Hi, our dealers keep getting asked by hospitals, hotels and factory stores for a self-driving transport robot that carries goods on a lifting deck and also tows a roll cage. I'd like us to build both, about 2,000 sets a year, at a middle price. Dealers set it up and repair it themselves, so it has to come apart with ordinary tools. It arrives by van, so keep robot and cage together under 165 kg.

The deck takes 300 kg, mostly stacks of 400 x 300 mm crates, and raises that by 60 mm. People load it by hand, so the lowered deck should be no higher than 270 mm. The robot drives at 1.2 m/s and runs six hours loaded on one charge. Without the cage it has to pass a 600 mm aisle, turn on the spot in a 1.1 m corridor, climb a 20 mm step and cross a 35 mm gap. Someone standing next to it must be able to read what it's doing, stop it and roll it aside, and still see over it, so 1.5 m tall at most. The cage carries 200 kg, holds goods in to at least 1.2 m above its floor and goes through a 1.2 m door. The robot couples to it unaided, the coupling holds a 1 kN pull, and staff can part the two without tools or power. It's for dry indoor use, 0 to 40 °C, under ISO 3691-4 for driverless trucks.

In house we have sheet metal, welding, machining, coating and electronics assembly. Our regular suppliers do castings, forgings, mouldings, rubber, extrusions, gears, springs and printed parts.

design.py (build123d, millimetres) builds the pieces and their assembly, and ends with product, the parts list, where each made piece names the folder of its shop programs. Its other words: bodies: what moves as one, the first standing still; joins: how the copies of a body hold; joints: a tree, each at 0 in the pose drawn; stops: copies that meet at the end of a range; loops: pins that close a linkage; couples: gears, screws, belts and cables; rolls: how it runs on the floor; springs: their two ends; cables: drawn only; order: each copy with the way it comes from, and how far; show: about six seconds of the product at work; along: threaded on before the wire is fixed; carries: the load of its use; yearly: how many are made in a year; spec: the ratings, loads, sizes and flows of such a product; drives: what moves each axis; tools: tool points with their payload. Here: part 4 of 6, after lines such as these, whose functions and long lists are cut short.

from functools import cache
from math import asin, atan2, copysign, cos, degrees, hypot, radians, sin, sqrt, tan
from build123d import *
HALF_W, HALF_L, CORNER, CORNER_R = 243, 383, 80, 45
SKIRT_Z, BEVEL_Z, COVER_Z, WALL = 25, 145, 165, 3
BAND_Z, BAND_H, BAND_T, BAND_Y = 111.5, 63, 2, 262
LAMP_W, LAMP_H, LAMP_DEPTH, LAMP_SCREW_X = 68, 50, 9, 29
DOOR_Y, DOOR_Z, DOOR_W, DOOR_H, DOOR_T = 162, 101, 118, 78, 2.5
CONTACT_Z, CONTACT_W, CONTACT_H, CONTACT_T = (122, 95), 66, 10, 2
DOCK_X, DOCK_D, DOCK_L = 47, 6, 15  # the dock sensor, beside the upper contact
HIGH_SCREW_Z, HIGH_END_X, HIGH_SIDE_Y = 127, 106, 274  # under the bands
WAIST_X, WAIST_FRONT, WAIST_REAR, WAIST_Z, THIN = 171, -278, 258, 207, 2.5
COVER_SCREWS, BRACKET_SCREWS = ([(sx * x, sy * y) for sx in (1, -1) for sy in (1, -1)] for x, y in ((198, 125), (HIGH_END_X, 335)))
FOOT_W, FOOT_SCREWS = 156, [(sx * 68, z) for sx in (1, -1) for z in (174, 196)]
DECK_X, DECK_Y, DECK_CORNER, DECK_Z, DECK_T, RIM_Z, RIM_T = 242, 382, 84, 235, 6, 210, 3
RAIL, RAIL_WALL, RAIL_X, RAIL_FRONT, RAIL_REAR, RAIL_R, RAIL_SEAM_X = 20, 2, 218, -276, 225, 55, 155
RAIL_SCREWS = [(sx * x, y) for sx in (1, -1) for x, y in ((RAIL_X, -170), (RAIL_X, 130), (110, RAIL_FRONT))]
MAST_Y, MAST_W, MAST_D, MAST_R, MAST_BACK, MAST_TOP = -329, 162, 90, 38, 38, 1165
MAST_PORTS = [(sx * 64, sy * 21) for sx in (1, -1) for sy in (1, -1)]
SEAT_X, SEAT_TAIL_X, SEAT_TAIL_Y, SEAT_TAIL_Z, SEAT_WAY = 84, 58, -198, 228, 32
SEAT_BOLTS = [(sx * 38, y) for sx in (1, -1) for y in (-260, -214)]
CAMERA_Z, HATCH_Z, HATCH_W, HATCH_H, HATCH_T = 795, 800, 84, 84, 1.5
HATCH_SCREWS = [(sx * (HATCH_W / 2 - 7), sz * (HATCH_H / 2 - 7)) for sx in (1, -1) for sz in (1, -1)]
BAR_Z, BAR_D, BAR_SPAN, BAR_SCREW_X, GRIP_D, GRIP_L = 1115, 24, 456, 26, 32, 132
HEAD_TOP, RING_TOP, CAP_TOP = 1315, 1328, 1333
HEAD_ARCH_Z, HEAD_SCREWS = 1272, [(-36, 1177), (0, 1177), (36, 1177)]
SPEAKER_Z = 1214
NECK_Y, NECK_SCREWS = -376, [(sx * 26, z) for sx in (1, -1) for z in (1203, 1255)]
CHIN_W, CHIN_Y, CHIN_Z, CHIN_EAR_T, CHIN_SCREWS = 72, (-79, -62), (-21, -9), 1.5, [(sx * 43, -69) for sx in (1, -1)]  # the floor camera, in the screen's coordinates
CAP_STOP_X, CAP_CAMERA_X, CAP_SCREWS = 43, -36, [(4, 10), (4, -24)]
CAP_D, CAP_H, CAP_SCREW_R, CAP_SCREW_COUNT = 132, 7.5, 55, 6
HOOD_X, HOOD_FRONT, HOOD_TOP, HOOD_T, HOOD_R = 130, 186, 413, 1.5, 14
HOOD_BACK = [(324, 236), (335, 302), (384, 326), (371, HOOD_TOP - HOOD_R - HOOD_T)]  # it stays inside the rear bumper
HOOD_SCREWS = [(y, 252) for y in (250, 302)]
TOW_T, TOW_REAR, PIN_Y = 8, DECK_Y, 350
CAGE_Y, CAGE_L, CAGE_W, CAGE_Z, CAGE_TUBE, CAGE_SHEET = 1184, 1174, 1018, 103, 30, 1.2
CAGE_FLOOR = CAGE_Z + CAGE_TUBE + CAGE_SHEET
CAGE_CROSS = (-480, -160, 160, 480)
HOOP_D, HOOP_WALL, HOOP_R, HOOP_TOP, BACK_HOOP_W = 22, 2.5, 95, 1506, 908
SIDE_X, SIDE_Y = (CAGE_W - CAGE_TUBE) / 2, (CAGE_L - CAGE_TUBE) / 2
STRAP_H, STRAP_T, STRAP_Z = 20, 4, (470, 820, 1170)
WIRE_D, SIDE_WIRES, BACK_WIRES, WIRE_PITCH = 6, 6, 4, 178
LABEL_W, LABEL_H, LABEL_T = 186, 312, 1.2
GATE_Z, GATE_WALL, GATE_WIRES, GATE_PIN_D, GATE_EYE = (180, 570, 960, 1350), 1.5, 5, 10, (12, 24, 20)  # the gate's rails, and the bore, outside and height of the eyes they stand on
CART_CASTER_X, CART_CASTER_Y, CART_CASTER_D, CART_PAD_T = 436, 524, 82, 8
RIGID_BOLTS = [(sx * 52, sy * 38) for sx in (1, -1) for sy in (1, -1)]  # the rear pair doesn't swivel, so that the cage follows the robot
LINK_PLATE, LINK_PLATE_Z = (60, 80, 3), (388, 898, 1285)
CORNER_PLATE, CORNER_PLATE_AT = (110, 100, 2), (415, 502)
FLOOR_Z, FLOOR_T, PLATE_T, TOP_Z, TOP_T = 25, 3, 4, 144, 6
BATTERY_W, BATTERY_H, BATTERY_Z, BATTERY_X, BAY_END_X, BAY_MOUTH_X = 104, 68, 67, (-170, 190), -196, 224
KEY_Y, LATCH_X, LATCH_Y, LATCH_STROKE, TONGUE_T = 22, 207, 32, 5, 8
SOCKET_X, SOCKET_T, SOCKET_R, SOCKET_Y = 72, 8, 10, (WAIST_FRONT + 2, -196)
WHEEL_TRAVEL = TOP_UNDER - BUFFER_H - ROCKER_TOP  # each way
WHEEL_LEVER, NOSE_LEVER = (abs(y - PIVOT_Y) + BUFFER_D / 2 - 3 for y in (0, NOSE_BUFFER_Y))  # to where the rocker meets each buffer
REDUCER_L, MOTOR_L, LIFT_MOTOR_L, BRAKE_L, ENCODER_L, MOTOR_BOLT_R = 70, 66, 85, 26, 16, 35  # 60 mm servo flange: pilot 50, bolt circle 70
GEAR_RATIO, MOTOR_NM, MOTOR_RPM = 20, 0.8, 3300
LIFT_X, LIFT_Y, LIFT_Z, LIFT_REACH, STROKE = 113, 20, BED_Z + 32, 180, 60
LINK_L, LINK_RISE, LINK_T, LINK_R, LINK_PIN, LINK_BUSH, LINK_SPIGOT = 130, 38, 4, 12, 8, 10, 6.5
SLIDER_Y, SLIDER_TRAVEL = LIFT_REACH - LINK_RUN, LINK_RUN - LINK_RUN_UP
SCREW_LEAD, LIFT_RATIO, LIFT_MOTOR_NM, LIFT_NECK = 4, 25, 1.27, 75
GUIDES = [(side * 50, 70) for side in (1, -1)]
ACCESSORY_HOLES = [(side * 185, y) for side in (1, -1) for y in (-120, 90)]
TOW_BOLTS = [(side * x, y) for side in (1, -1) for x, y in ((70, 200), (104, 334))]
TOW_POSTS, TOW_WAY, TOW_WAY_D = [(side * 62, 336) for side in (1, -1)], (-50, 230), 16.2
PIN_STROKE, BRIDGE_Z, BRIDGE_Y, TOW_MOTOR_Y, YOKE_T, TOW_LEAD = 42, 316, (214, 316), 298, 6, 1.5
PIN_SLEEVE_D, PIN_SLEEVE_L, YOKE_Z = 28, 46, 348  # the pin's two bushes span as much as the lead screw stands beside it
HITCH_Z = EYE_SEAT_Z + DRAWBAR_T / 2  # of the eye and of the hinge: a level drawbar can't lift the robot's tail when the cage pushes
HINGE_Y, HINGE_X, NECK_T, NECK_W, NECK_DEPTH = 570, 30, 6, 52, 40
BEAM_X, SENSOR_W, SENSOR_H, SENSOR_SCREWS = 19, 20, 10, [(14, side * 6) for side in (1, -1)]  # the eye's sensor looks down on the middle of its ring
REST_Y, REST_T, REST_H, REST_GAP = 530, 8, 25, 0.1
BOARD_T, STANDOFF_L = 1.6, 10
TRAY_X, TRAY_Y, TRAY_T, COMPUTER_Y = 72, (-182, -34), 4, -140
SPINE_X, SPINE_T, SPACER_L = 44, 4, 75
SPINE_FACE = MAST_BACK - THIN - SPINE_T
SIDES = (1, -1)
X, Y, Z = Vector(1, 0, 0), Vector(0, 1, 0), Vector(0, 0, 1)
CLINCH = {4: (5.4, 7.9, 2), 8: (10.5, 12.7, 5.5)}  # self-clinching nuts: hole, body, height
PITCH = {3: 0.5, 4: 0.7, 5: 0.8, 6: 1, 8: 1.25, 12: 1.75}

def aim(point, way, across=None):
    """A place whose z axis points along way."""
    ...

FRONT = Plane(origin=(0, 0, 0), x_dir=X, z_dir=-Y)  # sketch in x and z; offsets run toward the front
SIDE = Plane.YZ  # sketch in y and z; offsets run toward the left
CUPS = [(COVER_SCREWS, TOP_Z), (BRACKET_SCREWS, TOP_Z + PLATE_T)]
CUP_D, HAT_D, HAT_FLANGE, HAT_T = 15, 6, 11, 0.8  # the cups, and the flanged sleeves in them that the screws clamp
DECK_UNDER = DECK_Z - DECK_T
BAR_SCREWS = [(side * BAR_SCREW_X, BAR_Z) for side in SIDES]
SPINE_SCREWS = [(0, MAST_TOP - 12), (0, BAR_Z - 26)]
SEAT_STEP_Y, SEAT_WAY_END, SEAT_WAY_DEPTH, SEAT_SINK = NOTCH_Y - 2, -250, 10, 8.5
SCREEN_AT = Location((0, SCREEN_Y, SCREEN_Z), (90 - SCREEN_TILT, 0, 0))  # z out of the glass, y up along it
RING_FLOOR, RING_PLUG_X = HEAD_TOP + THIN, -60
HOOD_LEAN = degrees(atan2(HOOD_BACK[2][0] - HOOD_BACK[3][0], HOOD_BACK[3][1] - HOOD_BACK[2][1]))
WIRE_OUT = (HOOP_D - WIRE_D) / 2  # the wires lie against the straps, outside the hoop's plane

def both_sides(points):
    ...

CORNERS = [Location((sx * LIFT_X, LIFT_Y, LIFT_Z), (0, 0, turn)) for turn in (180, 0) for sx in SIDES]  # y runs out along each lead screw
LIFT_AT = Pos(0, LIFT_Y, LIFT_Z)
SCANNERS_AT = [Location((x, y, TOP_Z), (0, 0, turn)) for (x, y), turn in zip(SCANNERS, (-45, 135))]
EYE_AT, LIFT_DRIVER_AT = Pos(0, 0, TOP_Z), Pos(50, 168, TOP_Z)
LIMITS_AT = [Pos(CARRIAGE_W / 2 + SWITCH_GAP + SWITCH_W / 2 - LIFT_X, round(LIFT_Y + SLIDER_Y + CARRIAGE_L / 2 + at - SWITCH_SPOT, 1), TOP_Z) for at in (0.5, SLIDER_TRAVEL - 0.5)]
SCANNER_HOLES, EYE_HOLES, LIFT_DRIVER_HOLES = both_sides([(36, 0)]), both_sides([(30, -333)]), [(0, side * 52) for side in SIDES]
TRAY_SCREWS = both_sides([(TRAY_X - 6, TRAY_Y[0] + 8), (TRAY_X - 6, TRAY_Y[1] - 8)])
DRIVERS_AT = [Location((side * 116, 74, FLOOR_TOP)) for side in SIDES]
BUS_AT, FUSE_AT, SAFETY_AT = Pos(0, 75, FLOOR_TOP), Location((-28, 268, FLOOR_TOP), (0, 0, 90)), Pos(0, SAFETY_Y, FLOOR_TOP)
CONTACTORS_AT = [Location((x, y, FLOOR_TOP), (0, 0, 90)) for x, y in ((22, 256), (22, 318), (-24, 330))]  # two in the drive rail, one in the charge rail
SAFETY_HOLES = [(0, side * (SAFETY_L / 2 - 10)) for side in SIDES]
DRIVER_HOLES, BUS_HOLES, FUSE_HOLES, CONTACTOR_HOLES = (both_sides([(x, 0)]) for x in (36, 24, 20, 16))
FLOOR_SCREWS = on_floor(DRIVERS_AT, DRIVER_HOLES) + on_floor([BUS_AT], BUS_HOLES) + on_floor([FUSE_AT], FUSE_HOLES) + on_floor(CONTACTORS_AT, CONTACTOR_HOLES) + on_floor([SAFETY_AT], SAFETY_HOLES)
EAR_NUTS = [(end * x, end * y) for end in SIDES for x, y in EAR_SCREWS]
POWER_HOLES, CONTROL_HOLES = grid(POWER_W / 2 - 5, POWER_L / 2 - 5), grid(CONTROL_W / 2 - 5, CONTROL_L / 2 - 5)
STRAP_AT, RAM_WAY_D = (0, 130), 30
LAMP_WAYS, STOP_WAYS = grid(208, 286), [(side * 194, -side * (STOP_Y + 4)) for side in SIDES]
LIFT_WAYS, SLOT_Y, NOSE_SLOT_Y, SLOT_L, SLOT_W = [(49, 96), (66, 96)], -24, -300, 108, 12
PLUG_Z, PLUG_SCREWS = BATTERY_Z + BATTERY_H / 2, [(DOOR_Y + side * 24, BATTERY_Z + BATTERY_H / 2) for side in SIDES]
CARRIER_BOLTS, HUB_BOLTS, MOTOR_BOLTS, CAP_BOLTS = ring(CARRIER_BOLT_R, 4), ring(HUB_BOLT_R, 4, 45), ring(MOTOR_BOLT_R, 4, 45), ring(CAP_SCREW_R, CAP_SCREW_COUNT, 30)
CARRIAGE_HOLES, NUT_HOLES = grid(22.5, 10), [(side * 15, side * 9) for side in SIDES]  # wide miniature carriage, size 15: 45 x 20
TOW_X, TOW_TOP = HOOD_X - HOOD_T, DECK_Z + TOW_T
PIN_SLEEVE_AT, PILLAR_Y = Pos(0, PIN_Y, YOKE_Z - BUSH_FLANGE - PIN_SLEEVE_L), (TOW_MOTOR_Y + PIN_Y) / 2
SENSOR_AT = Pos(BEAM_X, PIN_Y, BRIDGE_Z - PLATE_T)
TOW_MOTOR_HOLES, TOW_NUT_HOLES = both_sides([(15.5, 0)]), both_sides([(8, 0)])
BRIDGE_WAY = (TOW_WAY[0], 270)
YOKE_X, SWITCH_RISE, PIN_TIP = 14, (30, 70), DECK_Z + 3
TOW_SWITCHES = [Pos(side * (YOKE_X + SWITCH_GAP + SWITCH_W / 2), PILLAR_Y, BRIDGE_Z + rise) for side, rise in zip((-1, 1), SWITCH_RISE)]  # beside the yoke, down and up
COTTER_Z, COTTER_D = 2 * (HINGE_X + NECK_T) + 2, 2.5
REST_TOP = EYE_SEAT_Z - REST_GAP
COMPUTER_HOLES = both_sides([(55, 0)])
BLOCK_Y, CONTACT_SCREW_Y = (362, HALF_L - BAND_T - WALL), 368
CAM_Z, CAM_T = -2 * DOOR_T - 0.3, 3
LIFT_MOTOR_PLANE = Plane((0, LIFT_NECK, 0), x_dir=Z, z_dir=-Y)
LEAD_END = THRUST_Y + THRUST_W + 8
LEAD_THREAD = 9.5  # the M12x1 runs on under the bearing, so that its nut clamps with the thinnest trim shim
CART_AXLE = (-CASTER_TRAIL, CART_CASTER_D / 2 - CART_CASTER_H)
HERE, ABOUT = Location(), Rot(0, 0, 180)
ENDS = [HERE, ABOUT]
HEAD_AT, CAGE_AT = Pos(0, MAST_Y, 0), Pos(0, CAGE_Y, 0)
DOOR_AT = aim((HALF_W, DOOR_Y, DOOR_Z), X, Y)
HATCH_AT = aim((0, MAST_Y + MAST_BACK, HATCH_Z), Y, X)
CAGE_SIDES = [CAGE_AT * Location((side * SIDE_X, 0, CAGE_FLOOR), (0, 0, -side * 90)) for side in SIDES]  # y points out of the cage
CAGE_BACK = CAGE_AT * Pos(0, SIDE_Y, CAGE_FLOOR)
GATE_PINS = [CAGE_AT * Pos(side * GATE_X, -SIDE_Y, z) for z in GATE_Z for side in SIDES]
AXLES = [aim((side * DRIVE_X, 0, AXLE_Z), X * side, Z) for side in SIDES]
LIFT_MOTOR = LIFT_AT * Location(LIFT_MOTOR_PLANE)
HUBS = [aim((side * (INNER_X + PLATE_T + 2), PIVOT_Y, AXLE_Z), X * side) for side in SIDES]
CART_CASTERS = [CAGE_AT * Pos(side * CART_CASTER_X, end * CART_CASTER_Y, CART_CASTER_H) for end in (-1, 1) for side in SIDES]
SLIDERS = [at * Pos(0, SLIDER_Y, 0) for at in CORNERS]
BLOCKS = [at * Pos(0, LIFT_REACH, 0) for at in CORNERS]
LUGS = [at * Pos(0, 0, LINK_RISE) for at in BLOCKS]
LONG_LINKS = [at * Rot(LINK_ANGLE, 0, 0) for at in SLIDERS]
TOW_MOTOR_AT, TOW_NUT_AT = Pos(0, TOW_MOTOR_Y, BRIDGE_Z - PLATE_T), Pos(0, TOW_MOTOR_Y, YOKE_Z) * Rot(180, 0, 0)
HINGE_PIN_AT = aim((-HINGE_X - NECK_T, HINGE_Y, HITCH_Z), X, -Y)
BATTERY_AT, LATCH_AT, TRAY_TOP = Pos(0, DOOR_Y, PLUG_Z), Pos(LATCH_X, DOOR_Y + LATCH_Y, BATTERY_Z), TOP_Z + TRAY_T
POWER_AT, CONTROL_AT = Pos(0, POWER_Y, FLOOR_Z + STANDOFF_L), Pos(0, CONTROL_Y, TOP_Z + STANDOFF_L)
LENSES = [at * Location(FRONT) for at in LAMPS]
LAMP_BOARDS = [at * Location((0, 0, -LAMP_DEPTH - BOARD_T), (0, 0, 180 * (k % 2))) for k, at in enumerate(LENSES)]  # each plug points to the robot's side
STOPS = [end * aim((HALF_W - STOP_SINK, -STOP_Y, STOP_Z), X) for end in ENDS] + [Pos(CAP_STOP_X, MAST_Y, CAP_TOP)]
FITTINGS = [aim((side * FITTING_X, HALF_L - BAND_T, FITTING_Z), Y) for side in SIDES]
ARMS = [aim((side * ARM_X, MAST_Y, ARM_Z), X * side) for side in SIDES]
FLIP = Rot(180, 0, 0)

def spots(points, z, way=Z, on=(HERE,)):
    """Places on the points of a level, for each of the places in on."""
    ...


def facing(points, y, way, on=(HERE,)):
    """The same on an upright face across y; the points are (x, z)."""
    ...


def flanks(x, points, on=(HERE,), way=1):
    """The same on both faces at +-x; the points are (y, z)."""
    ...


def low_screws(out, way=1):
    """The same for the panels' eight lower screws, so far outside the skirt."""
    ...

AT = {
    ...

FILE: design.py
    "Mast cover screw": spots(HATCH_SCREWS, HATCH_T, Z, [HATCH_AT]),
    "Handlebar": [Pos(0, MAST_Y, BAR_Z)],
    "Grip": [aim((side * BAR_SPAN / 2, MAST_Y, BAR_Z), X * side) for side in SIDES],
    "Head front": [HEAD_AT],
    "Head back": [HEAD_AT],
    "Screen housing": [SCREEN_AT],
    "Light ring": [HEAD_AT],
    "Top cap": [HEAD_AT],
    # tow housing
    "Hood": [HERE],
    "Hood front": [Location(FRONT.offset(-HOOD_FRONT - HOOD_T))],
    "Hood back": [Location((0, HOOD_BACK[2][0] - 1.5, HOOD_BACK[2][1] + 2), (90 + HOOD_LEAN, 0, 0))],
    # roll cage
    "Cage side tube": [CAGE_AT * at * Location((SIDE_X, 0, CAGE_Z + CAGE_TUBE / 2), (0, 0, 90)) for at in ENDS],
    "Cage end tube": [CAGE_AT * at * Pos(0, -SIDE_Y, CAGE_Z + CAGE_TUBE / 2) for at in ENDS],
    "Cage cross tube": [CAGE_AT * Pos(0, y, CAGE_Z + CAGE_TUBE / 2) for y in CAGE_CROSS],
    "Cage floor": [CAGE_AT * Pos(0, 0, CAGE_Z + CAGE_TUBE)],
    "Side hoop": [at * Pos(0, 0, CAGE_Z - CAGE_FLOOR) for at in CAGE_SIDES],
    "Back hoop": [CAGE_BACK * Pos(0, 0, -CAGE_SHEET)],
    "Side strap": [at * Pos(0, (HOOP_D + STRAP_T) / 2, z - CAGE_FLOOR) for at in CAGE_SIDES for z in STRAP_Z],
    "Back strap": [CAGE_BACK * Pos(0, (HOOP_D + STRAP_T) / 2, z - CAGE_FLOOR) for z in STRAP_Z],
    "Cage wire": [at * Pos(WIRE_PITCH * (k - (n - 1) / 2), WIRE_OUT, 0) for at, n in zip([*CAGE_SIDES, CAGE_BACK], (SIDE_WIRES, SIDE_WIRES, BACK_WIRES)) for k in range(n)],
    "Label plate": [CAGE_BACK * Location((0, WIRE_OUT - WIRE_D / 2, STRAP_Z[2] + STRAP_H / 2 + LABEL_H / 2 - CAGE_FLOOR), (90, 0, 0))],
    "Hoop link": [CAGE_BACK * Location((side * (SIDE_X + BACK_HOOP_W / 2) / 2, HOOP_D / 2, z - CAGE_FLOOR), (-90, 0, 0)) for side in SIDES for z in LINK_PLATE_Z],
    "Corner plate": spots(both_sides([CORNER_PLATE_AT]), CAGE_FLOOR, Z, [CAGE_AT]),
    "Gate rail": [CAGE_AT * Pos(0, -SIDE_Y, z) for z in GATE_Z],
    "Gate pin": GATE_PINS,
    "Gate eye": GATE_PINS,
    "Gate wire": [CAGE_AT * Pos(WIRE_PITCH * (k - (GATE_WIRES - 1) / 2), (RAIL + WIRE_D) / 2 - SIDE_Y, GATE_Z[0] - RAIL / 2) for k in range(GATE_WIRES)],
    "Cart pad": [at * Pos(0, 0, CART_PAD_T) for at in CART_CASTERS],
    "Cart caster stem": CART_CASTERS[:2],
    "Weld nut": [at * Pos(0, 0, CART_PAD_T) for at in CART_CASTERS[:2]],
    "Cart caster fork": CART_CASTERS[:2],
    "Cart caster wheel": [at * aim((0, *CART_AXLE), X) for at in CART_CASTERS[:2]],
    "Rigid caster fork": CART_CASTERS[2:],
    "Rigid caster wheel": [at * aim((0, *CART_AXLE), X) for at in CART_CASTERS[2:]],
    "Rigid caster screw": spots(RIGID_BOLTS, -4, -Z, CART_CASTERS[2:]),
    "Hitch bracket": [Location(SIDE.offset(x)) for x in (HINGE_X, -HINGE_X - NECK_T)],
    "Drawbar rest": [Pos(0, REST_Y, REST_TOP - REST_H / 2)],
    "Drawbar": [HERE],
    "Knuckle": [aim((0, HINGE_Y, HITCH_Z), X)],
    "Hinge pin": [HINGE_PIN_AT],
    "Hinge clip": [HINGE_PIN_AT * Pos(0, 0, COTTER_Z)],
    # tow latch
    "Tow base": [Pos(0, 0, DECK_Z)],
    "Eye guide": [HERE],
    "Eye sensor": [SENSOR_AT],
    "Sensor screw": spots(SENSOR_SCREWS, PLATE_T, Z, [SENSOR_AT]),
    "Tow bridge": [HERE],
    "Pin sleeve": [PIN_SLEEVE_AT],
    "Tow post": spots(TOW_POSTS, TOW_TOP),
    "Post screw": spots(TOW_POSTS, BRIDGE_Z),
    "Eye seat": [Pos(0, PIN_Y, TOW_TOP)],
    "Tow pin": [Pos(0, PIN_Y, PIN_TIP)],
    "Tow yoke": [Pos(0, 0, YOKE_Z)],
    "Yoke screw": [Pos(0, PIN_Y, YOKE_Z + YOKE_T)],
    "Stop pillar": [Pos(0, PILLAR_Y, BRIDGE_Z)],
    "Pillar nut": spots([(0, PILLAR_Y)], BRIDGE_Z - PLATE_T, -Z),
    "Tow motor": [TOW_MOTOR_AT],
    "Tow lead screw": [TOW_MOTOR_AT],
    "Tow nut": [TOW_NUT_AT],
    "Tow motor screw": spots(TOW_MOTOR_HOLES, PLATE_T, Z, [TOW_MOTOR_AT]) + spots(TOW_NUT_HOLES, 3.5, Z, [TOW_NUT_AT]),
    "Tow bolt": spots(TOW_BOLTS, TOW_TOP),
    "Deck nut": spots(TOW_BOLTS + ACCESSORY_HOLES, DECK_UNDER, -Z),
    "Hood screw": flanks(HOOD_X, HOOD_SCREWS),
    "Tray screw": spots(RAIL_SCREWS, DECK_UNDER, -Z),
    "Rivet nut": spots(RAIL_SCREWS, DECK_Z),
    # fasteners of the covers and the mast
    "Panel bracket": [end * Pos(side * HIGH_END_X, 0, 0) for end in ENDS for side in SIDES],
    "Panel screw": facing(both_sides([(HIGH_END_X, HIGH_SCREW_Z)]), BAND_T - HALF_L, -1, ENDS) + flanks(HALF_W - BAND_T, both_sides([(HIGH_SIDE_Y, HIGH_SCREW_Z)])),
    "Skirt screw": low_screws(0),
    "Bumper screw": spots(EAR_NUTS, FLOOR_Z, -Z),
    "Cover sleeve": [at for points, foot in CUPS for at in spots(points, foot)],
    "Cover screw": spots(COVER_SCREWS, TOP_Z + THIN + HAT_T),
    "Bracket screw": spots(BRACKET_SCREWS, TOP_Z + PLATE_T + THIN + HAT_T),
    "Foot cover screw": facing(FOOT_SCREWS, SOCKET_Y[0] - 2, -1),
    "Mast bolt": spots(MAST_PORTS, RIM_Z + SEAT_SINK, -Z, [HEAD_AT]),
    "Seat bolt": spots(SEAT_BOLTS, SEAT_TAIL_Z - SEAT_SINK),
    "Head spine": [HEAD_AT],
    "Bar spacer": facing(BAR_SCREWS, SPINE_FACE, -1, [HEAD_AT]),
    "Spine screw": facing(SPINE_SCREWS, MAST_BACK, 1, [HEAD_AT]),
    "Handlebar screw": facing(BAR_SCREWS, MAST_BACK, 1, [HEAD_AT]),
    "Head screw": facing(HEAD_SCREWS, MAST_BACK, 1, [HEAD_AT]),
    "Screen spacer": facing(NECK_SCREWS, SPINE_FACE, -1, [HEAD_AT]),
    "Spacer screw": facing(NECK_SCREWS, MAST_BACK - THIN, 1, [HEAD_AT]),
    "Screen screw": facing(NECK_SCREWS, NECK_Y - THIN, -1),
    "Ring screw": spots(CAP_SCREWS, HEAD_TOP - SPINE_T, -Z, [HEAD_AT]),
    # supply
    "Battery": [BATTERY_AT],
    "Battery socket": [BATTERY_AT],
    "Latch body": [LATCH_AT],
    "Latch pin": [LATCH_AT],
    "Socket screw": [aim((BAY_END_X, y, z), -X) for y, z in PLUG_SCREWS],
    "Lock body": [DOOR_AT],
    "Lock plug": [DOOR_AT],
    "Lock nut": [DOOR_AT * Pos(0, 0, -DOOR_T - 2.2)],
    "Lock cam": [DOOR_AT * Pos(0, 0, CAM_Z)],
    "Cam screw": [DOOR_AT * Pos(0, 0, CAM_Z - CAM_T) * FLIP],
    "Charge contact": [Pos(0, 0, z) for z in CONTACT_Z],
    "Contact block": [HERE],
    "Contact screw": flanks(CONTACT_W / 2, [(CONTACT_SCREW_Y, z) for z in CONTACT_Z]),
    "Main fuse": [FUSE_AT],
    "Contactor": CONTACTORS_AT,
    "Safety controller": [SAFETY_AT],
    "Bus block": [BUS_AT],
    "Wheel driver": DRIVERS_AT,
    "Floor screw": spots(FLOOR_SCREWS, FLOOR_Z, -Z) + spots([STRAP_AT], FLOOR_Z - 1.5, -Z),
    "Earth strap": [Pos(*STRAP_AT, FLOOR_Z)],
    "Grommet": spots([*LAMP_WAYS, *STOP_WAYS, *LIFT_WAYS], TOP_Z),
    "Floor plug": spots(GUIDES, FLOOR_Z),
    "Bridge grommet": spots([BRIDGE_WAY], BRIDGE_Z),
    "Edge trim": [Pos(0, y, TOP_Z) for y in (SLOT_Y, NOSE_SLOT_Y)],
    "Deck socket": spots([TOW_WAY], DECK_UNDER),
    "Socket nut": spots([TOW_WAY], DECK_Z),
    "Tow plug": [Pos(*TOW_WAY, DECK_UNDER + 12)],
    "Lift driver": [LIFT_DRIVER_AT],
    # boards, sensors and controls
    "Power board": [POWER_AT],
    "Control board": [CONTROL_AT],
    "Standoff": spots(POWER_HOLES, -STANDOFF_L, Z, [POWER_AT]) + spots(CONTROL_HOLES, -STANDOFF_L, Z, [CONTROL_AT]),
    "Board screw": spots(POWER_HOLES, BOARD_T, Z, [POWER_AT]) + spots(CONTROL_HOLES, BOARD_T, Z, [CONTROL_AT]),
    "Electronics tray": [Pos(0, 0, TOP_Z)],
    "Computer": [Pos(0, COMPUTER_Y, TRAY_TOP)],
    "Lid screw": spots(TRAY_SCREWS, TRAY_TOP) + spots([(x, COMPUTER_Y) for x, y in COMPUTER_HOLES], TRAY_TOP + 2) + spots(LIFT_DRIVER_HOLES, 3, Z, [LIFT_DRIVER_AT]) + spots(EYE_HOLES, TOP_Z + 3),
    "Laser scanner": SCANNERS_AT,
    "Scanner screw": spots(SCANNER_HOLES, 4, Z, SCANNERS_AT),
    "Depth camera": [EYE_AT],
    "Floor camera": [SCREEN_AT],
    "Camera screw": spots(CHIN_SCREWS, CHIN_Z[1], Z, [SCREEN_AT]),
    "Dock sensor": [aim((DOCK_X, HALF_L, CONTACT_Z[0]), Y)],
    "Limit switch": LIMITS_AT + TOW_SWITCHES,
    "Short switch post": [TOW_SWITCHES[0] * Pos(0, 0, -SWITCH_RISE[0])],
    "Switch post": [TOW_SWITCHES[1] * Pos(0, 0, -SWITCH_RISE[1])],
    "Switch screw": spots([(0, 0)], 8, Z, LIMITS_AT + TOW_SWITCHES),
    "Bumper switch": ENDS,
    "Lamp board": LAMP_BOARDS,
    "Lamp screw": spots(both_sides([(LAMP_SCREW_X, 0)]), -LAMP_DEPTH - BOARD_T, -Z, LENSES),
    "Ring board": [Pos(0, MAST_Y, RING_FLOOR)],
    "Stop button": STOPS,
    "Brake release": FITTINGS[:1],
    "Main switch": FITTINGS[1:],
    "Go button": ARMS[:1],
    "Reset button": ARMS[1:],
    "Panel nut": [at * Pos(0, 0, -t - 4) for at, t in zip(STOPS + FITTINGS + ARMS, (WALL, WALL, THIN, WALL, WALL, THIN + 0.14, THIN + 0.14))],
    "Display": [SCREEN_AT],
    "Antenna": [SCREEN_AT * Pos(side * 98, 0, THIN - 17) for side in SIDES],
    "Speaker": [aim((0, MAST_Y + MAST_BACK - THIN, SPEAKER_Z), -Y)],
    "Navigation camera": [Pos(CAP_CAMERA_X, MAST_Y, CAP_TOP)],
    "Mast camera": [aim((0, MAST_Y - MAST_D / 2, CAMERA_Z), -Y)],
}


# ---------------------------------------------------------------- parts list

STEEL, THIN_STEEL, ALU, SHEET_ALU = "mild steel S235", "steel DC01", "aluminium 6061-T6", "aluminium 5052-H32"
PAINT, FRAME, ZINC, SHELL, DARK, BLACK = "#47484a paint", "#232426 paint", "zinc steel", "#47484a plastic", "#252629 plastic", "black plastic"
HOOP_STEEL, SHAFT_STEEL, BLACKENED = "mild steel S355", "steel C45", "blackened steel"
REDUCER = "planetary reducer 20:1, two stages, 60 mm, 44 N m"
WHEEL_MOTOR = "brushless servo motor 24 V 250 W with spring-applied brake of 0.8 N m and magnetic encoder"
LIFT_SERVO = "brushless servo motor 24 V 400 W with spring-applied brake and magnetic encoder"
LIFT_REDUCER = "right-angle planetary reducer 25:1 with hollow shaft"
GEARBOX = "bevel gearbox 1:1 with two opposed hollow outputs"
LEAD_SCREW, LEFT_HAND_SCREW = "lead screw Tr16x4 with bronze flange nut", "lead screw Tr16x4 LH with bronze flange nut"
THRUST = "double-row angular contact bearing 3201, 12x32x15.9"
TOW_DRIVE = "gear motor 24 V 8 W 600 rpm with self-locking lead screw Tr8x1.5 and nut"
CASTER = "twin-wheel swivel caster 75 mm with climbing skid, polyurethane, 150 kg"
CART_CASTER = "twin-wheel swivel caster 82 mm with M12 stem, 100 kg"
RIGID_CASTER = "twin-wheel rigid caster 82 mm with top plate, 100 kg"
LOCK = "low-profile cam lock 12 mm with detents"
LATCH = "spring-loaded index plunger M10x1 with 5 mm pin and pull knob"


# Every machine screw goes in with medium-strength threadlocker


def male(d, start, end, pitch=None):
    return [{"male": True, "d": d, "pitch": pitch or PITCH[d], "from": [0, 0, start], "to": [0, 0, end]}]


def female(d, points, start, end, plane=Plane.XY, pitch=None):
    return [{"male": False, "d": d, "pitch": pitch or PITCH[d], "from": plane.from_local_coords((*p, start)), "to": plane.from_local_coords((*p, end))} for p in points]


PANEL_THREAD = male(22, 0, -14, 1)


def made(material, finish=None, **more):
    return {"material": material, "finish": finish or material, **more}


def bought(name, grams=None, finish=None, **more):
    return {"bought": name, **({"grams": grams} if grams else {}), **({"finish": finish} if finish else {}), **more}


PIECES = {
    "Floor plate": made(STEEL, FRAME),
    "Top plate": made(STEEL, FRAME),
    "Inner wall": made(STEEL, FRAME),
    "Outrigger": made(STEEL, FRAME),
    "Bulkhead": made(STEEL, FRAME),
    "Battery wall": made(STEEL, FRAME),
    "Battery tray": made(STEEL, FRAME),
    "Nose rib": made(STEEL, FRAME),
    "Caster shelf": made(STEEL, FRAME),
    "Shelf rib": made(STEEL, FRAME),
    "Panel tab": made(STEEL, FRAME),
    "Clinch nut": bought("CLINCH M4"),
    "Mast socket": made(STEEL, FRAME),
    "Sleeve": made(STEEL, FRAME),
    "Flanged bush": made("phosphor bronze", "bronze"),
    "Pivot cheek": made(STEEL, ZINC),
    "Cheek shim": made(THIN_STEEL, ZINC),
    "Cheek screw": bought("ISO7380 M6x16"),
    "Cheek foot screw": bought("ISO7380 M6x10"),
    "Pivot pin": made(SHAFT_STEEL, "steel"),
    "Clip": bought("DIN6799 12"),
    "Rubber stop": bought("polyurethane buffer 20 x 10, 95 Shore A, M6 stud", 8, "black rubber", material="TPU", threads=male(6, 0, 6)),
    "Rocker plate": made(STEEL, FRAME),
    "Caster pad": made(STEEL, FRAME),
    "Spring pad": made(STEEL, FRAME),
    "Spring seat": made(ALU, "aluminium"),
    "Seat screw": bought("ISO7380 M5x12"),
    "Rocker spring": made("spring steel", "blackened steel"),
    "Bearing carrier": made(ALU, "aluminium"),
    "Hub bearing outer": bought("BEARING 6205", 80),
    "Hub bearing inner": bought("BEARING 6205", 48),
    "Shaft seal": bought("radial shaft seal 30x47x7 NBR", 14, "black rubber", material="rubber NBR"),
    "Axle": made(SHAFT_STEEL, "steel"),
    "Axle plug": bought("sealing cap 20x4, rubber on steel", 3, "black rubber", material="rubber NBR"),
    "Circlip": bought("circlip DIN471 25x1.2", 2, BLACKENED, material="spring steel", flexible=True),
    "Reducer housing": bought(REDUCER, 560, "aluminium", threads=female(4, MOTOR_BOLTS, -REDUCER_L, 10 - REDUCER_L)),
    "Reducer output": bought(REDUCER, 380, "steel"),
    "Reducer input": bought(REDUCER, 110, "steel"),
    "Key": bought("parallel key DIN6885 A 5x5x20", 4, "steel"),
    "Carrier screw": bought("ISO4762 M6x25"),
    "Motor seal": bought("ORING 52x1.5"),
    "Wheel motor stator": bought(WHEEL_MOTOR, 660, BLACK),
    "Wheel motor rotor": bought(WHEEL_MOTOR, 300, "steel"),
    "Wheel brake": bought(WHEEL_MOTOR, 330, "steel"),
    "Wheel encoder": bought(WHEEL_MOTOR, 50, BLACK),
    "Motor screw": bought("ISO4762 M4x16"),
    "Wheel core": made(ALU, "aluminium"),
    "Tyre": made("TPU", "#8d8f91 rubber"),
    "Hub screw": bought("ISO7380 M6x12"),
    "Wheel cap": made("ABS", "#dcdddf plastic"),
    "Cap screw": bought("ISO7380 M3x8"),
    "Caster plate": bought(CASTER, 260, ZINC),
    "Caster fork": bought(CASTER, 280, ZINC),
    "Caster skid": bought(CASTER, 35, BLACK, material="acetal (POM)"),
    "Caster wheel": bought(CASTER, 360, "#47484a rubber"),
    "Caster screw": bought("ISO7380 M8x12"),
    "Dowel": bought("ISO2338 4x10"),
    "Lift reducer housing": bought(LIFT_REDUCER, 1150, "aluminium", threads=female(4, MOTOR_BOLTS, 0, 10, LIFT_MOTOR_PLANE)),
    "Lift reducer output": bought(LIFT_REDUCER, 265, "steel"),
    "Lift reducer input": bought(LIFT_REDUCER, 280, "steel"),
    "Lift motor stator": bought(LIFT_SERVO, 920, BLACK),
    "Lift motor rotor": bought(LIFT_SERVO, 460, "steel"),
    "Lift brake": bought(LIFT_SERVO, 330, "steel"),
    "Lift encoder": bought(LIFT_SERVO, 50, BLACK),
    "Cross shaft": made(SHAFT_STEEL, "steel"),
    "Gearbox housing": bought(GEARBOX, 560, "aluminium"),
    "Gearbox input": bought(GEARBOX, 70, "steel"),
    "Gearbox output": bought(GEARBOX, 40, "steel"),
    "Gearbox screw": bought("ISO4762 M5x12"),
    "Guide rail": bought("wide miniature guide rail, size 15 (42 x 9.5), 100 long", 280, "steel"),
    "Rail screw": bought("ISO4762 M4x10"),
    "Carriage": bought("wide miniature guide carriage, size 15 (60 x 55.5 x 16)", 140, "steel", threads=female(4, CARRIAGE_HOLES, 16, 11.5)),
    "Lead screw": bought(LEAD_SCREW, 270, "steel", threads=male(12, LEAD_END - LEAD_THREAD, LEAD_END, 1)),
    "Lead nut": bought(LEAD_SCREW, 115, "bronze"),
    "Left-hand lead screw": bought(LEFT_HAND_SCREW, 270, "steel", threads=male(12, LEAD_END - LEAD_THREAD, LEAD_END, 1)),
    "Left-hand lead nut": bought(LEFT_HAND_SCREW, 115, "bronze"),
    "Slider": made(ALU, "aluminium"),
    "Nut screw": bought("ISO4762 M4x12"),
    "Slider screw": bought("ISO4762 M4x40"),
    "Pivot block": made(ALU, "aluminium"),
    "Lift stop": made(ALU, "aluminium"),
    "Block screw": bought("ISO4762 M6x16"),
    "Thrust bearing outer": bought(THRUST, 37, "steel"),
    "Thrust bearing inner": bought(THRUST, 21, "steel"),
    "Bearing nut": bought("self-locking bearing nut M12x1", 6, "steel", threads=female(12, [(0, 0)], 0, 6, pitch=1)),
    "Trim shim": bought("shim ring DIN988 12x18x0.5", 0.6, "steel"),
    "Bearing retainer": made(STEEL, ZINC),
    "Retainer screw": bought("ISO4762 M5x12"),
    "Long link": made(HOOP_STEEL, ZINC),
    "Short link": made(STEEL, ZINC),
    "Link pin": made(SHAFT_STEEL, "steel"),
    "Link bush": bought("flanged plain bush 8x10x5.5, steel and PTFE", 1.5, "bronze"),
    "Deck lug": made(ALU, "aluminium"),
    "Shoulder screw": bought("precision shoulder screw 8 x 12, M6 x 8, class 12.9", 12, BLACKENED, threads=male(6, 0, -8)),
    "Guide rod": made(SHAFT_STEEL, "steel"),
    "Deck screw": bought("ISO10642 M6x16"),
    "Front panel": made("PC-ABS", SHELL),
    "Rear panel": made("PC-ABS", SHELL),
    "Left panel": made("PC-ABS", SHELL),
    "Right panel": made("PC-ABS", SHELL),
    "Battery door": made("PC-ABS", SHELL),
    "Lamp cover": made("PC", DARK),
    "Lamp lens": made("PC", "#d8f4ff plastic"),
    "Front fascia": made("PC", DARK),
    "Rear fascia": made("PC", DARK),
    "Bumper": made("rubber EPDM", "#3c3d3f rubber"),
    "Top cover": made("PC-ABS", "#38393b plastic"),
    "Foot cover": made(SHEET_ALU, PAINT),
    "Deck plate": made(SHEET_ALU, PAINT),
    "Deck rim": made(SHEET_ALU, PAINT),
    "Shroud": made(SHEET_ALU, PAINT),
    "Safety edge": bought("safety edge 14 x 24, 102 long, monitored through an 8k2 end resistor", 28, "black rubber", material="rubber EPDM"),
    "Tray rail": made(STEEL, PAINT),
    "Right tray rail": made(STEEL, PAINT),
    "Tray bar": made(STEEL, PAINT),
    "Deck mat": made("rubber EPDM", "#55585a rubber"),
    "Mast seat": made(ALU, PAINT),
    "Mast": made("aluminium 6063-T6", PAINT),
    "Mast cover": made(SHEET_ALU, PAINT),
    "Mast cover screw": bought("ISO7380 M3x6", finish=BLACKENED),
    "Handlebar": made(ALU, "#26272a paint"),
    "Grip": made("TPE", "#3a3b3d rubber"),
    "Head front": made("PC-ABS", SHELL),
    "Head back": made("PC-ABS", SHELL),
    "Screen housing": made("PC-ABS", "#38393b plastic"),
    "Light ring": made("PC", "#9fdcff plastic"),
    "Top cap": made("PC-ABS", SHELL),
    "Hood": made(THIN_STEEL, PAINT),
    "Hood front": made(THIN_STEEL, PAINT),
    "Hood back": made(THIN_STEEL, PAINT),
    "Cage side tube": made(STEEL, PAINT),
    "Cage end tube": made(STEEL, PAINT),
    "Cage cross tube": made(STEEL, PAINT),
    "Cage floor": made(THIN_STEEL, PAINT),
    "Side hoop": made(HOOP_STEEL, PAINT),
    "Back hoop": made(HOOP_STEEL, PAINT),
    "Side strap": made(STEEL, PAINT),
    "Back strap": made(STEEL, PAINT),
    "Cage wire": made(STEEL, PAINT),
    "Label plate": made(THIN_STEEL, PAINT),
    "Hoop link": made(STEEL, PAINT),
    "Corner plate": made(STEEL, PAINT),
    "Gate rail": made(STEEL, PAINT),
    "Gate pin": made(STEEL, PAINT),
    "Gate eye": made(STEEL, PAINT),
    "Gate wire": made(STEEL, PAINT),
    "Cart pad": made(STEEL, PAINT),
    "Cart caster stem": bought(CART_CASTER, 65, BLACKENED, threads=male(12, 0, 20)),

    "Weld nut": bought("weld nut DIN929 M12", 14, PAINT, material=STEEL, threads=female(12, [(0, 0)], 0, 10)),
    "Cart caster fork": bought(CART_CASTER, 380, PAINT),
    "Cart caster wheel": bought(CART_CASTER, 480, "#303133 rubber"),
    "Rigid caster fork": bought(RIGID_CASTER, 560, PAINT),
    "Rigid caster wheel": bought(RIGID_CASTER, 480, "#303133 rubber"),
    "Rigid caster screw": bought("ISO7380 M6x10"),
    "Hitch bracket": made(STEEL, PAINT),
    "Drawbar rest": made(STEEL, PAINT),
    "Drawbar": made(STEEL, PAINT),
    "Knuckle": made(STEEL, PAINT),
    "Hinge pin": made(SHAFT_STEEL, ZINC),
    "Hinge clip": bought("R-clip of 2.5 wire for a 12 mm pin", 5, ZINC, material="spring steel", flexible=True),
    "Tow base": made(STEEL, ZINC),
    "Eye guide": made(STEEL, ZINC),
    "Eye sensor": bought("flat photoelectric sensor with background suppression, 24 V NPN, 3 to 60 mm", 12, BLACK, threads=female(3, SENSOR_SCREWS, 0, -6)),
    "Sensor screw": bought("ISO7380 M3x8"),
    "Tow bridge": made(STEEL, FRAME),
    "Pin sleeve": made(STEEL, FRAME),
    "Tow post": made(STEEL, BLACKENED),
    "Post screw": bought("ISO4762 M6x80"),
    "Eye seat": made(SHAFT_STEEL, ZINC),
    "Tow pin": made(SHAFT_STEEL, "steel"),
    "Tow yoke": made(STEEL, ZINC),
    "Yoke screw": bought("ISO4762 M6x16"),
    "Stop pillar": bought("shoulder screw 8 x 80, M6 x 11", 39, BLACKENED, threads=male(6, 0, -11)),
    "Pillar nut": bought("weld nut DIN929 M6", 3, FRAME, material=STEEL, threads=female(6, [(0, 0)], 0, 5)),
    "Tow motor": bought(TOW_DRIVE, 210, "steel", threads=female(3, TOW_MOTOR_HOLES, 0, -5)),
    "Tow lead screw": bought(TOW_DRIVE, 35, "steel"),
    "Tow nut": bought(TOW_DRIVE, 14, "brass"),
    "Tow motor screw": bought("ISO7380 M3x8"),
    "Tow bolt": bought("ISO4762 M8x20"),
    "Deck nut": bought("self-clinching nut M8", 4, ZINC, threads=female(8, [(0, 0)], -0.9, CLINCH[8][2])),
    "Hood screw": bought("ISO7380 M4x6", finish=BLACKENED),
    "Tray screw": bought("ISO7380 M4x16"),
    "Rivet nut": bought("flush blind rivet nut M4, 6 x 10", 1, ZINC, threads=female(4, [(0, 0)], 0, 10)),
    "Panel bracket": made(STEEL, ZINC),
    "Panel screw": bought("ISO10642 M4x8"),
    "Skirt screw": bought("ISO10642 M4x10"),
    "Bumper screw": bought("low-head shoulder screw 7 x 2, M4 x 6", 2, BLACKENED, threads=male(4, 0, -6)),
    "Cover sleeve": bought("flanged spacer sleeve 4.3 x 6 x 2.5", 0.8, BLACKENED),
    "Cover screw": bought("ISO7380 M4x8"),
    "Bracket screw": bought("ISO7380 M4x12"),
    "Foot cover screw": bought("ISO7380 M4x8", finish=BLACKENED),
    "Mast bolt": bought("ISO4762 M8x35"),
    "Seat bolt": bought("ISO4762 M8x20"),
    "Head spine": made(STEEL, ZINC),
    "Bar spacer": made(STEEL, ZINC),
    "Spine screw": bought("ISO7380 M4x8", finish=BLACKENED),
    "Handlebar screw": bought("ISO7380 M5x35", finish=BLACKENED),
    "Head screw": bought("ISO7380 M4x8", finish=BLACKENED),
    "Screen spacer": bought("hexagon spacer M4 x 75, female at both ends", 22, "brass", threads=female(4, [(0, 0)], 0, 10) + female(4, [(0, 0)], SPACER_L, SPACER_L - 10)),
    "Spacer screw": bought("ISO10642 M4x10"),
    "Screen screw": bought("ISO7380 M4x12"),
    "Ring screw": bought("TAPPING 2.9x16"),
    "Battery": bought("lithium-ion battery pack 25.6 V 30 Ah, 7S6P of 21700 cells, with management board, protection and thermistor", 6500, "#2a4f8f plastic",
                      threads=female(10, [(LATCH_X, LATCH_Y)], -BATTERY_H / 2, TONGUE_T - BATTERY_H / 2, pitch=1)),
    "Battery socket": bought("blind-mate battery socket 60 A with key pin, CAN and enable pins", 60, BLACK, threads=female(4, [(y - DOOR_Y, 0) for y, z in PLUG_SCREWS], BAY_END_X + FLOOR_T, BAY_END_X + FLOOR_T + 9, SIDE)),
    "Latch body": bought(LATCH, 8, BLACKENED, threads=male(10, 0, TONGUE_T, 1)),
    "Latch pin": bought(LATCH, 7, BLACK),
    "Socket screw": bought("ISO7380 M4x10"),
    "Lock body": bought(LOCK, 3, "chrome", threads=male(12, 0, CAM_Z + 0.1, 1)),
    "Lock plug": bought(LOCK, 3, "chrome", threads=female(4, [(0, 0)], CAM_Z - CAM_T, -0.4)),
    "Lock nut": bought("panel nut M12x1", 1.5, "brass", threads=female(12, [(0, 0)], 0, 2.2, pitch=1)),
    "Lock cam": made(STEEL, ZINC),
    "Cam screw": bought("ISO7380 M4x6"),
    "Charge contact": made("copper", "nickel"),
    "Contact block": made("acetal (POM)", BLACK),
    "Contact screw": bought("ISO7380 M4x10"),
    "Main fuse": bought("fuse holder with a MIDI fuse of 60 A and blade fuses of 20 A and 7.5 A", 50, BLACK, threads=female(4, FUSE_HOLES, 0, 7)),
    "Contactor": bought("DC contactor 24 V 60 A with mirror contact and precharge resistor", 170, "#c9c9c4 plastic", threads=female(4, CONTACTOR_HOLES, 0, 7)),
    "Safety controller": bought("programmable safety controller 24 V 4 W, PL e, with 8k2 inputs, speed monitor, pulse-tested outputs of 2 A and CAN", 380, "#e0b020 plastic", threads=female(4, SAFETY_HOLES, 0, 7)),
    "Bus block": bought("three-pole distribution block 80 A with spring terminals", 110, "#d9772a plastic", threads=female(4, BUS_HOLES, 0, 7)),
    "Wheel driver": bought("servo drive 24 V 15 A, 45 A peak, CAN, with encoder output and two-channel safe torque off", 300, "black anodised aluminium", threads=female(4, DRIVER_HOLES, 0, 7)),
    "Floor screw": bought("ISO7380 M4x8"),
    "Earth strap": bought("antistatic strap", 4, "black rubber", material="rubber EPDM"),
    "Grommet": bought("rubber grommet 12 x 8 for 6 mm plate", 0.8, "black rubber", material="rubber EPDM"),
    "Floor plug": bought("blind rubber grommet 30 for 3 mm plate", 3, "black rubber", material="rubber EPDM"),
    "Bridge grommet": bought("rubber grommet 12 x 8 for 4 mm plate", 0.7, "black rubber", material="rubber EPDM"),
    "Edge trim": bought("rubber edge trim for 6 mm plate", 4, "black rubber", material="rubber EPDM"),
    "Deck socket": bought("M12 panel socket, eight poles, rear mounting in M16x1.5", 18, "brass", threads=male(16, 0, 12, 1.5) + male(12, 12, 21, 1)),
    "Socket nut": bought("panel nut M16x1.5", 3, "brass", threads=female(16, [(0, 0)], 0, 3, pitch=1.5)),
    "Tow plug": bought("M12 angled plug, eight poles, keyed", 20, BLACK, threads=female(12, [(0, 0)], 0, 9, pitch=1)),
    "Lift driver": bought("servo drive 24 V 20 A, 50 A peak, CAN, with brake output and two-channel safe torque off", 240, "black anodised aluminium"),
    "Power board": made("FR4", "green"),
    "Control board": made("FR4", "green"),
    "Standoff": bought("STANDOFF M3x10"),
    "Board screw": bought("ISO7380 M3x6"),
    "Electronics tray": made(SHEET_ALU, "aluminium"),
    "Computer": bought("embedded computer 12 V 20 W with fan, Ethernet and USB", 420, "black anodised aluminium"),
    "Lid screw": bought("ISO7380 M4x8"),
    "Laser scanner": bought("safety laser scanner 270 degrees, 24 V 4 W, Ethernet, with two tested field outputs", 170, "#17171c plastic"),
    "Scanner screw": bought("ISO7380 M4x8"),
    "Depth camera": bought("depth camera 5 V 2 W, USB", 70, "#17171c plastic"),
    "Floor camera": bought("depth camera 5 V 2 W, USB, 70 degrees of view, to 2.5 m", 45, "#17171c plastic"),
    "Camera screw": bought("TAPPING 2.2x6.5"),
    "Dock sensor": bought("infrared beacon receiver 24 V NPN, in a 6 mm barrel", 3, "#17171c plastic"),
    "Limit switch": bought("flat inductive limit switch 24 V NPN, sensing 4 mm sideways", 12, "#e0b020 plastic"),
    "Short switch post": bought("hexagon spacer M4 x 30, male and female", 9, "brass", threads=male(4, 0, -6) + female(4, [(0, 0)], SWITCH_RISE[0], SWITCH_RISE[0] - 10)),
    "Switch post": bought("hexagon spacer M4 x 70, male and female", 23, "brass", threads=male(4, 0, -6) + female(4, [(0, 0)], SWITCH_RISE[1], SWITCH_RISE[1] - 10)),
    "Switch screw": bought("ISO7380 M4x12"),
    "Bumper switch": bought("ribbon switch 20 x 3, 750 long, monitored through an 8k2 end resistor", 65, "black rubber", material="rubber EPDM"),
    "Lamp board": made("FR4", "white"),
    "Lamp screw": bought("TAPPING 2.2x6.5"),
    "Ring board": made("FR4", "white"),
    "Stop button": bought("emergency stop button 22 mm, two break contacts, 24 V 3 A", 40, "#c8281e plastic", threads=PANEL_THREAD),
    "Brake release": bought("key switch 22 mm, key held while on, two positively opening break contacts and one make contact, 24 V 3 A", 45, BLACK, threads=PANEL_THREAD),
    "Main switch": bought("latching push switch 22 mm, two poles, 24 V 3 A", 30, BLACK, threads=PANEL_THREAD),
    "Go button": bought("lit push button 22 mm, 24 V", 35, "#4f86e8 plastic", threads=PANEL_THREAD),
    "Reset button": bought("push button 22 mm, two make contacts, 24 V", 30, SHELL, threads=PANEL_THREAD),
    "Panel nut": bought("panel nut M22x1", 2, BLACK, threads=female(22, [(0, 0)], 0, 4, pitch=1)),
    "Display": bought("10.1 inch touch display 12 V 8 W with cover glass, audio and radio board", 480, "#1c1d1f plastic"),
    "Antenna": bought("adhesive antenna 2.4 and 5 GHz", 2, BLACK),
    "Speaker": bought("speaker 36 mm 4 ohm 3 W", 18, BLACK),
    "Navigation camera": bought("upward navigation camera 5 V 1 W, USB", 25, "#17171c plastic"),
    "Mast camera": bought("follow camera 5 V 1 W, USB, in an M12 barrel", 8, "#17171c plastic", threads=male(12, 0, -8, 0.5)),
}
for name, piece in PIECES.items():
    if "bought" not in piece:
        piece["folder"] = name.lower().replace(" ", "_")


# ---------------------------------------------------------------- what moves, and what holds

def copies(name, *numbers):
    return [f"{name}-{k}" for k in numbers or range(1, len(AT[name]) + 1)]


def every(*names):
    return [copy for name in names for copy in copies(name)]


def share(k, *names, count=1, first=0):
    """Of each kind, the run of count copies that belongs to side or corner k."""
    return [f"{name}-{first + k * count + i + 1}" for name in names for i in range(count)]


def lead_set(k):
    """The screw and the nut of the lift's corner k."""
    return share(k // 2, *(("Lead screw", "Lead nut"), ("Left-hand lead screw", "Left-hand lead nut"))[k % 2])


def joined(kind, ones, others):
    """Each of the ones is joined to each of the others."""
    return [[a, b, kind] for a in ones for b in others]


def hinge(name, on, moves, at, axis, **more):
    return {"name": name, "type": "hinge", "on": on, "moves": moves, "at": at, "axis": axis, **more}


def slide(name, on, moves, at, axis, travel, **more):
    return {"name": name, "type": "slide", "on": on, "moves": moves, "at": at, "axis": axis, "range": [0, travel], **more}


def unit(follows, drive, ratio, between):
    return {"follows": follows, "drive": drive, "ratio": ratio, "between": between, "unit": True}


def way_of(place, way=Z):
    """A direction of a copy, in the product."""
    return (place * Pos(way)).position - place.position


HANDS = ("left", "right")
QUARTERS = [f"{end} {hand}" for end in ("front", "rear") for hand in HANDS]
ROCK = round(degrees(WHEEL_TRAVEL / WHEEL_LEVER), 1)
BODIES, JOINS, JOINTS, STOPS_AT, LOOPS, COUPLES, ROLLING = {"frame": []}, [], [], [], [], [], []

JOINS += joined("weld", every("Floor plate", "Top plate"), every("Inner wall", "Outrigger", "Bulkhead", "Battery wall", "Nose rib"))
JOINS += joined("weld", every("Battery tray"), every("Battery wall")) + joined("weld", every("Bulkhead") + copies("Battery wall", 1), every("Inner wall"))
JOINS += joined("weld", every("Top plate"), every("Shelf rib", "Mast socket", "Panel tab") + copies("Sleeve", 3, 4))
JOINS += joined("press", every("Floor plate"), copies("Standoff", 1, 2, 3, 4) + every("Clinch nut")) + joined("press", every("Electronics tray"), copies("Standoff", 5, 6, 7, 8))
JOINS += [[sleeve_copy, bush, "press"] for k, sleeve_copy in enumerate(every("Sleeve", "Pin sleeve")) for bush in share(k, "Flanged bush", count=2)]
JOINS += joined("press", every("Top plate"), every("Dowel"))

for k, hand in enumerate(HANDS):
    rocker, wheel, rotor, axle = f"{hand} rocker", f"{hand} wheel", f"{hand} rotor", AXLES[k].position
    BODIES[rocker] = (share(k, "Rocker plate", "Caster pad", "Spring pad", "Sleeve", "Spring seat", "Seat screw", "Bearing carrier", "Shaft seal", "Reducer housing",
                            "Motor seal", "Wheel motor stator", "Wheel brake", "Wheel encoder", "Caster plate")
                      + share(k, "Flanged bush", "Hub bearing outer", count=2) + share(k, "Carrier screw", "Motor screw", "Caster screw", count=4))
    BODIES[wheel] = (share(k, "Axle", "Axle plug", "Circlip", "Reducer output", "Key", "Wheel core", "Tyre", "Wheel cap")
                     + share(k, "Hub bearing inner", count=2) + share(k, "Hub screw", count=4) + share(k, "Cap screw", count=CAP_SCREW_COUNT))
    BODIES[rotor] = share(k, "Wheel motor rotor", "Reducer input") + share(k, "Key", first=2)
    JOINS += joined("weld", share(k, "Caster shelf"), share(k, "Nose rib", "Shelf rib") + copies("Battery wall", 2))
    JOINS += joined("weld", share(k, "Inner wall"), share(k, "Outrigger")) + joined("weld", share(k, "Rocker plate"), share(k, "Caster pad", "Spring pad", "Sleeve"))
    JOINS += joined("press", share(k, "Bearing carrier"), share(k, "Hub bearing outer", count=2) + share(k, "Shaft seal"))
    JOINS += joined("press", share(k, "Axle"), share(k, "Hub bearing inner", count=2) + share(k, "Axle plug"))
    JOINS += joined("snap", share(k, "Pivot pin"), copies("Clip", k + 1, k + 3))
    JOINS += [[*share(k, "Axle", "Circlip"), "snap"], [*share(k, "Tyre", "Wheel core"), "overmould"]]
    JOINTS += [hinge(rocker, "frame", rocker, HUBS[k].position, X, range=[-ROCK, ROCK], holds_by="load"), hinge(wheel, rocker, wheel, axle, X), hinge(rotor, rocker, rotor, axle, X)]
    STOPS_AT += [{"joint": rocker, "at": at, "between": share(k, "Rocker plate") + [stop]} for at, stop in zip((ROCK, -ROCK), share(k, "Rubber stop", count=2))]
    COUPLES.append(unit(rotor, wheel, GEAR_RATIO, share(k, "Reducer input", "Reducer output")))
    ROLLING.append([wheel, *share(k, "Tyre")])

# lift: the motor turns the cross shaft, the gearboxes the four screws, and each nut's slider raises one corner of the deck
BODIES["deck"] = (every("Deck plate", "Deck rim", "Shroud", "Tray rail", "Deck mat", "Tray screw", "Deck lug", "Guide rod", "Deck screw", "Tow base", "Tow bridge", "Tow post",
                        "Post screw", "Eye seat", "Stop pillar", "Tow motor", "Tow bolt", "Hood", "Hood front", "Hood back", "Hood screw", "Deck socket",
                        "Socket nut", "Tow plug", "Deck nut", "Rivet nut", "Pillar nut", "Bridge grommet", "Short switch post", "Switch post", "Eye guide", "Eye sensor", "Sensor screw",
                        "Pin sleeve", "Safety edge", "Right tray rail", "Tray bar")
                  + share(1, "Shoulder screw", count=8) + copies("Flanged bush", 9, 10) + copies("Tow motor screw", 1, 2)
                  + share(1, "Limit switch", "Switch screw", count=2))
BODIES["cross shaft"] = every("Cross shaft", "Lift reducer output", "Gearbox input")
BODIES["lift rotor"] = every("Lift motor rotor", "Lift reducer input") + copies("Key", 5)
JOINS += [[*every("Deck mat", "Deck plate"), "rests"]] + joined("press", every("Deck plate"), every("Deck nut")) + joined("glue", every("Deck plate"), every("Safety edge"))
TRAY_RAILS = {"Tray rail": (1, 2), "Right tray rail": (4, 5), "Tray bar": (3, 6)}  # with their rivet nuts
JOINS += [join for name, nuts in TRAY_RAILS.items() for join in joined("crimp", every(name), copies("Rivet nut", *nuts))]
JOINS += joined("weld", every("Deck plate"), every("Deck rim", "Shroud")) + joined("weld", every("Hood"), every("Hood front", "Hood back"))
JOINTS += [slide("lift", "frame", "deck", (*GUIDES[0], DECK_UNDER), Z, STROKE), hinge("cross shaft", "frame", "cross shaft", LIFT_AT.position, X),
           hinge("lift rotor", "frame", "lift rotor", LIFT_MOTOR.position, Y)]
STOPS_AT += [{"joint": "lift", "at": 0, "between": ["Deck plate-1", "Flanged bush-6"]}, {"joint": "lift", "at": STROKE, "between": ["Slider-1", "Lift stop-1"]}]
for k, quarter in enumerate(QUARTERS):
    slider, screw, long_link, short_link = (f"{quarter} {name}" for name in ("slider", "screw", "long link", "short link"))
    out = way_of(CORNERS[k], Y)
    BODIES[slider] = share(k, "Slider", "Carriage") + lead_set(k)[1:] + share(k, "Nut screw", "Shoulder screw", count=2) + share(k, "Slider screw", count=4)
    BODIES[screw] = lead_set(k)[:1] + share(k, "Gearbox output", "Trim shim", "Thrust bearing inner", "Bearing nut")
    long_bushes, short_bushes = share(k, "Link bush", count=4) + share(k, "Link bush", count=2, first=16), share(k, "Link bush", count=2, first=24)
    BODIES[long_link] = share(k, "Long link") + long_bushes
    BODIES[short_link] = share(k, "Link pin") + share(k, "Short link", count=2) + short_bushes
    JOINS += joined("press", share(k, "Long link"), long_bushes) + joined("press", share(k, "Link pin"), share(k, "Short link", count=2))
    JOINS += [[link, bush, "press"] for link, bush in zip(share(k, "Short link", count=2), short_bushes)] + [[*share(k, "Pivot block", "Thrust bearing outer"), "press"]]
    JOINS += [[*share(k, "Lift stop", "Pivot block"), "glue"]]
    JOINTS += [slide(slider, "frame", slider, SLIDERS[k].position, out, round(SLIDER_TRAVEL, 1)), hinge(screw, "frame", screw, CORNERS[k].position, out),
               hinge(long_link, slider, long_link, SLIDERS[k].position, X), hinge(short_link, "frame", short_link, BLOCKS[k].position, X)]
    LOOPS += [{"between": [long_link, "deck"], "at": LUGS[k].position, "axis": X},
              {"between": [short_link, long_link], "at": (LONG_LINKS[k] * Pos(0, LINK_L / 2, 0)).position, "axis": X}]
    COUPLES.append(unit(screw, slider, -SIDES[k % 2] * 360 / SCREW_LEAD, lead_set(k)))
COUPLES += [unit("cross shaft", "front left screw", 1, ["Gearbox input-1", "Gearbox output-1"]),
            unit("lift rotor", "cross shaft", LIFT_RATIO, every("Lift reducer input", "Lift reducer output"))]

# tow latch, drawbar and cage
BODIES["tow pin"] = every("Tow pin", "Tow yoke", "Yoke screw", "Tow nut") + copies("Tow motor screw", 3, 4)
BODIES["tow screw"] = every("Tow lead screw")
BODIES["drawbar"] = every("Drawbar", "Knuckle")
BODIES["cage"] = every("Cage side tube", "Cage end tube", "Cage cross tube", "Cage floor", "Side hoop", "Back hoop", "Side strap", "Back strap", "Cage wire", "Label plate",
                       "Hoop link", "Corner plate", "Cart pad", "Cart caster stem", "Weld nut", "Rigid caster fork", "Rigid caster screw", "Hitch bracket", "Drawbar rest",
                       "Gate rail", "Gate pin", "Gate eye", "Gate wire")
BODIES["hinge pin"] = every("Hinge pin", "Hinge clip")
JOINS += [[*every("Tow bridge", "Pin sleeve"), "weld"], [*every("Eye seat", "Tow base"), "press"], [*every("Drawbar", "Knuckle"), "weld"], [*every("Tow bridge", "Pillar nut"), "weld"]]
JOINS += [[*every("Tow base", "Eye guide"), "weld"]]
JOINS += joined("weld", every("Cage side tube"), every("Cage end tube", "Cage cross tube")) + joined("snap", every("Hinge pin"), every("Hinge clip"))
JOINS += joined("weld", every("Cage floor"), every("Cage side tube", "Cage end tube", "Cage cross tube"))
JOINS += joined("weld", every("Side hoop"), every("Cage end tube")) + [["Back hoop-1", "Cage end tube-2", "weld"]]
JOINS += [[hoop_copy, tube, "weld"] for hoop_copy, tube in zip(every("Side hoop"), every("Cage side tube"))]
JOINS += joined("weld", every("Back strap"), every("Side hoop")) + joined("weld", every("Cage floor"), every("Corner plate"))
JOINS += joined("weld", every("Gate rail"), every("Gate wire")) + [join for k in range(2) for join in joined("weld", share(k, "Side hoop"), every("Gate eye")[k::2])]
JOINS += [[rail, other, kind] for k, rail in enumerate(every("Gate rail")) for name, kind in (("Gate pin", "weld"), ("Gate eye", "rests")) for other in share(k, name, count=2)]  # the gate lifts off
JOINS += [join for k in range(2) for join in joined("weld", share(k, "Hoop link", count=3), share(k, "Side hoop") + every("Back hoop"))]
JOINS += joined("weld", every("Hitch bracket"), ["Cage end tube-1", "Cage cross tube-1", "Cage cross tube-2", "Drawbar rest-1"]) + joined("weld", every("Label plate"), copies("Cage wire", 14, 15))
for k, (hoop_copy, straps, wires) in enumerate(zip(every("Side hoop", "Back hoop"), (share(0, "Side strap", count=3), share(1, "Side strap", count=3), every("Back strap")),
                                                   (share(0, "Cage wire", count=SIDE_WIRES), share(1, "Cage wire", count=SIDE_WIRES), share(3, "Cage wire", count=BACK_WIRES)))):
    JOINS += joined("weld", straps, [hoop_copy, *wires])  # the wires' ends are tacked to floor and hoop as well
HITCH_TILT = round(degrees(asin(STROKE / (HINGE_Y - PIN_Y))), 1)  # of the drawbar, with the deck raised
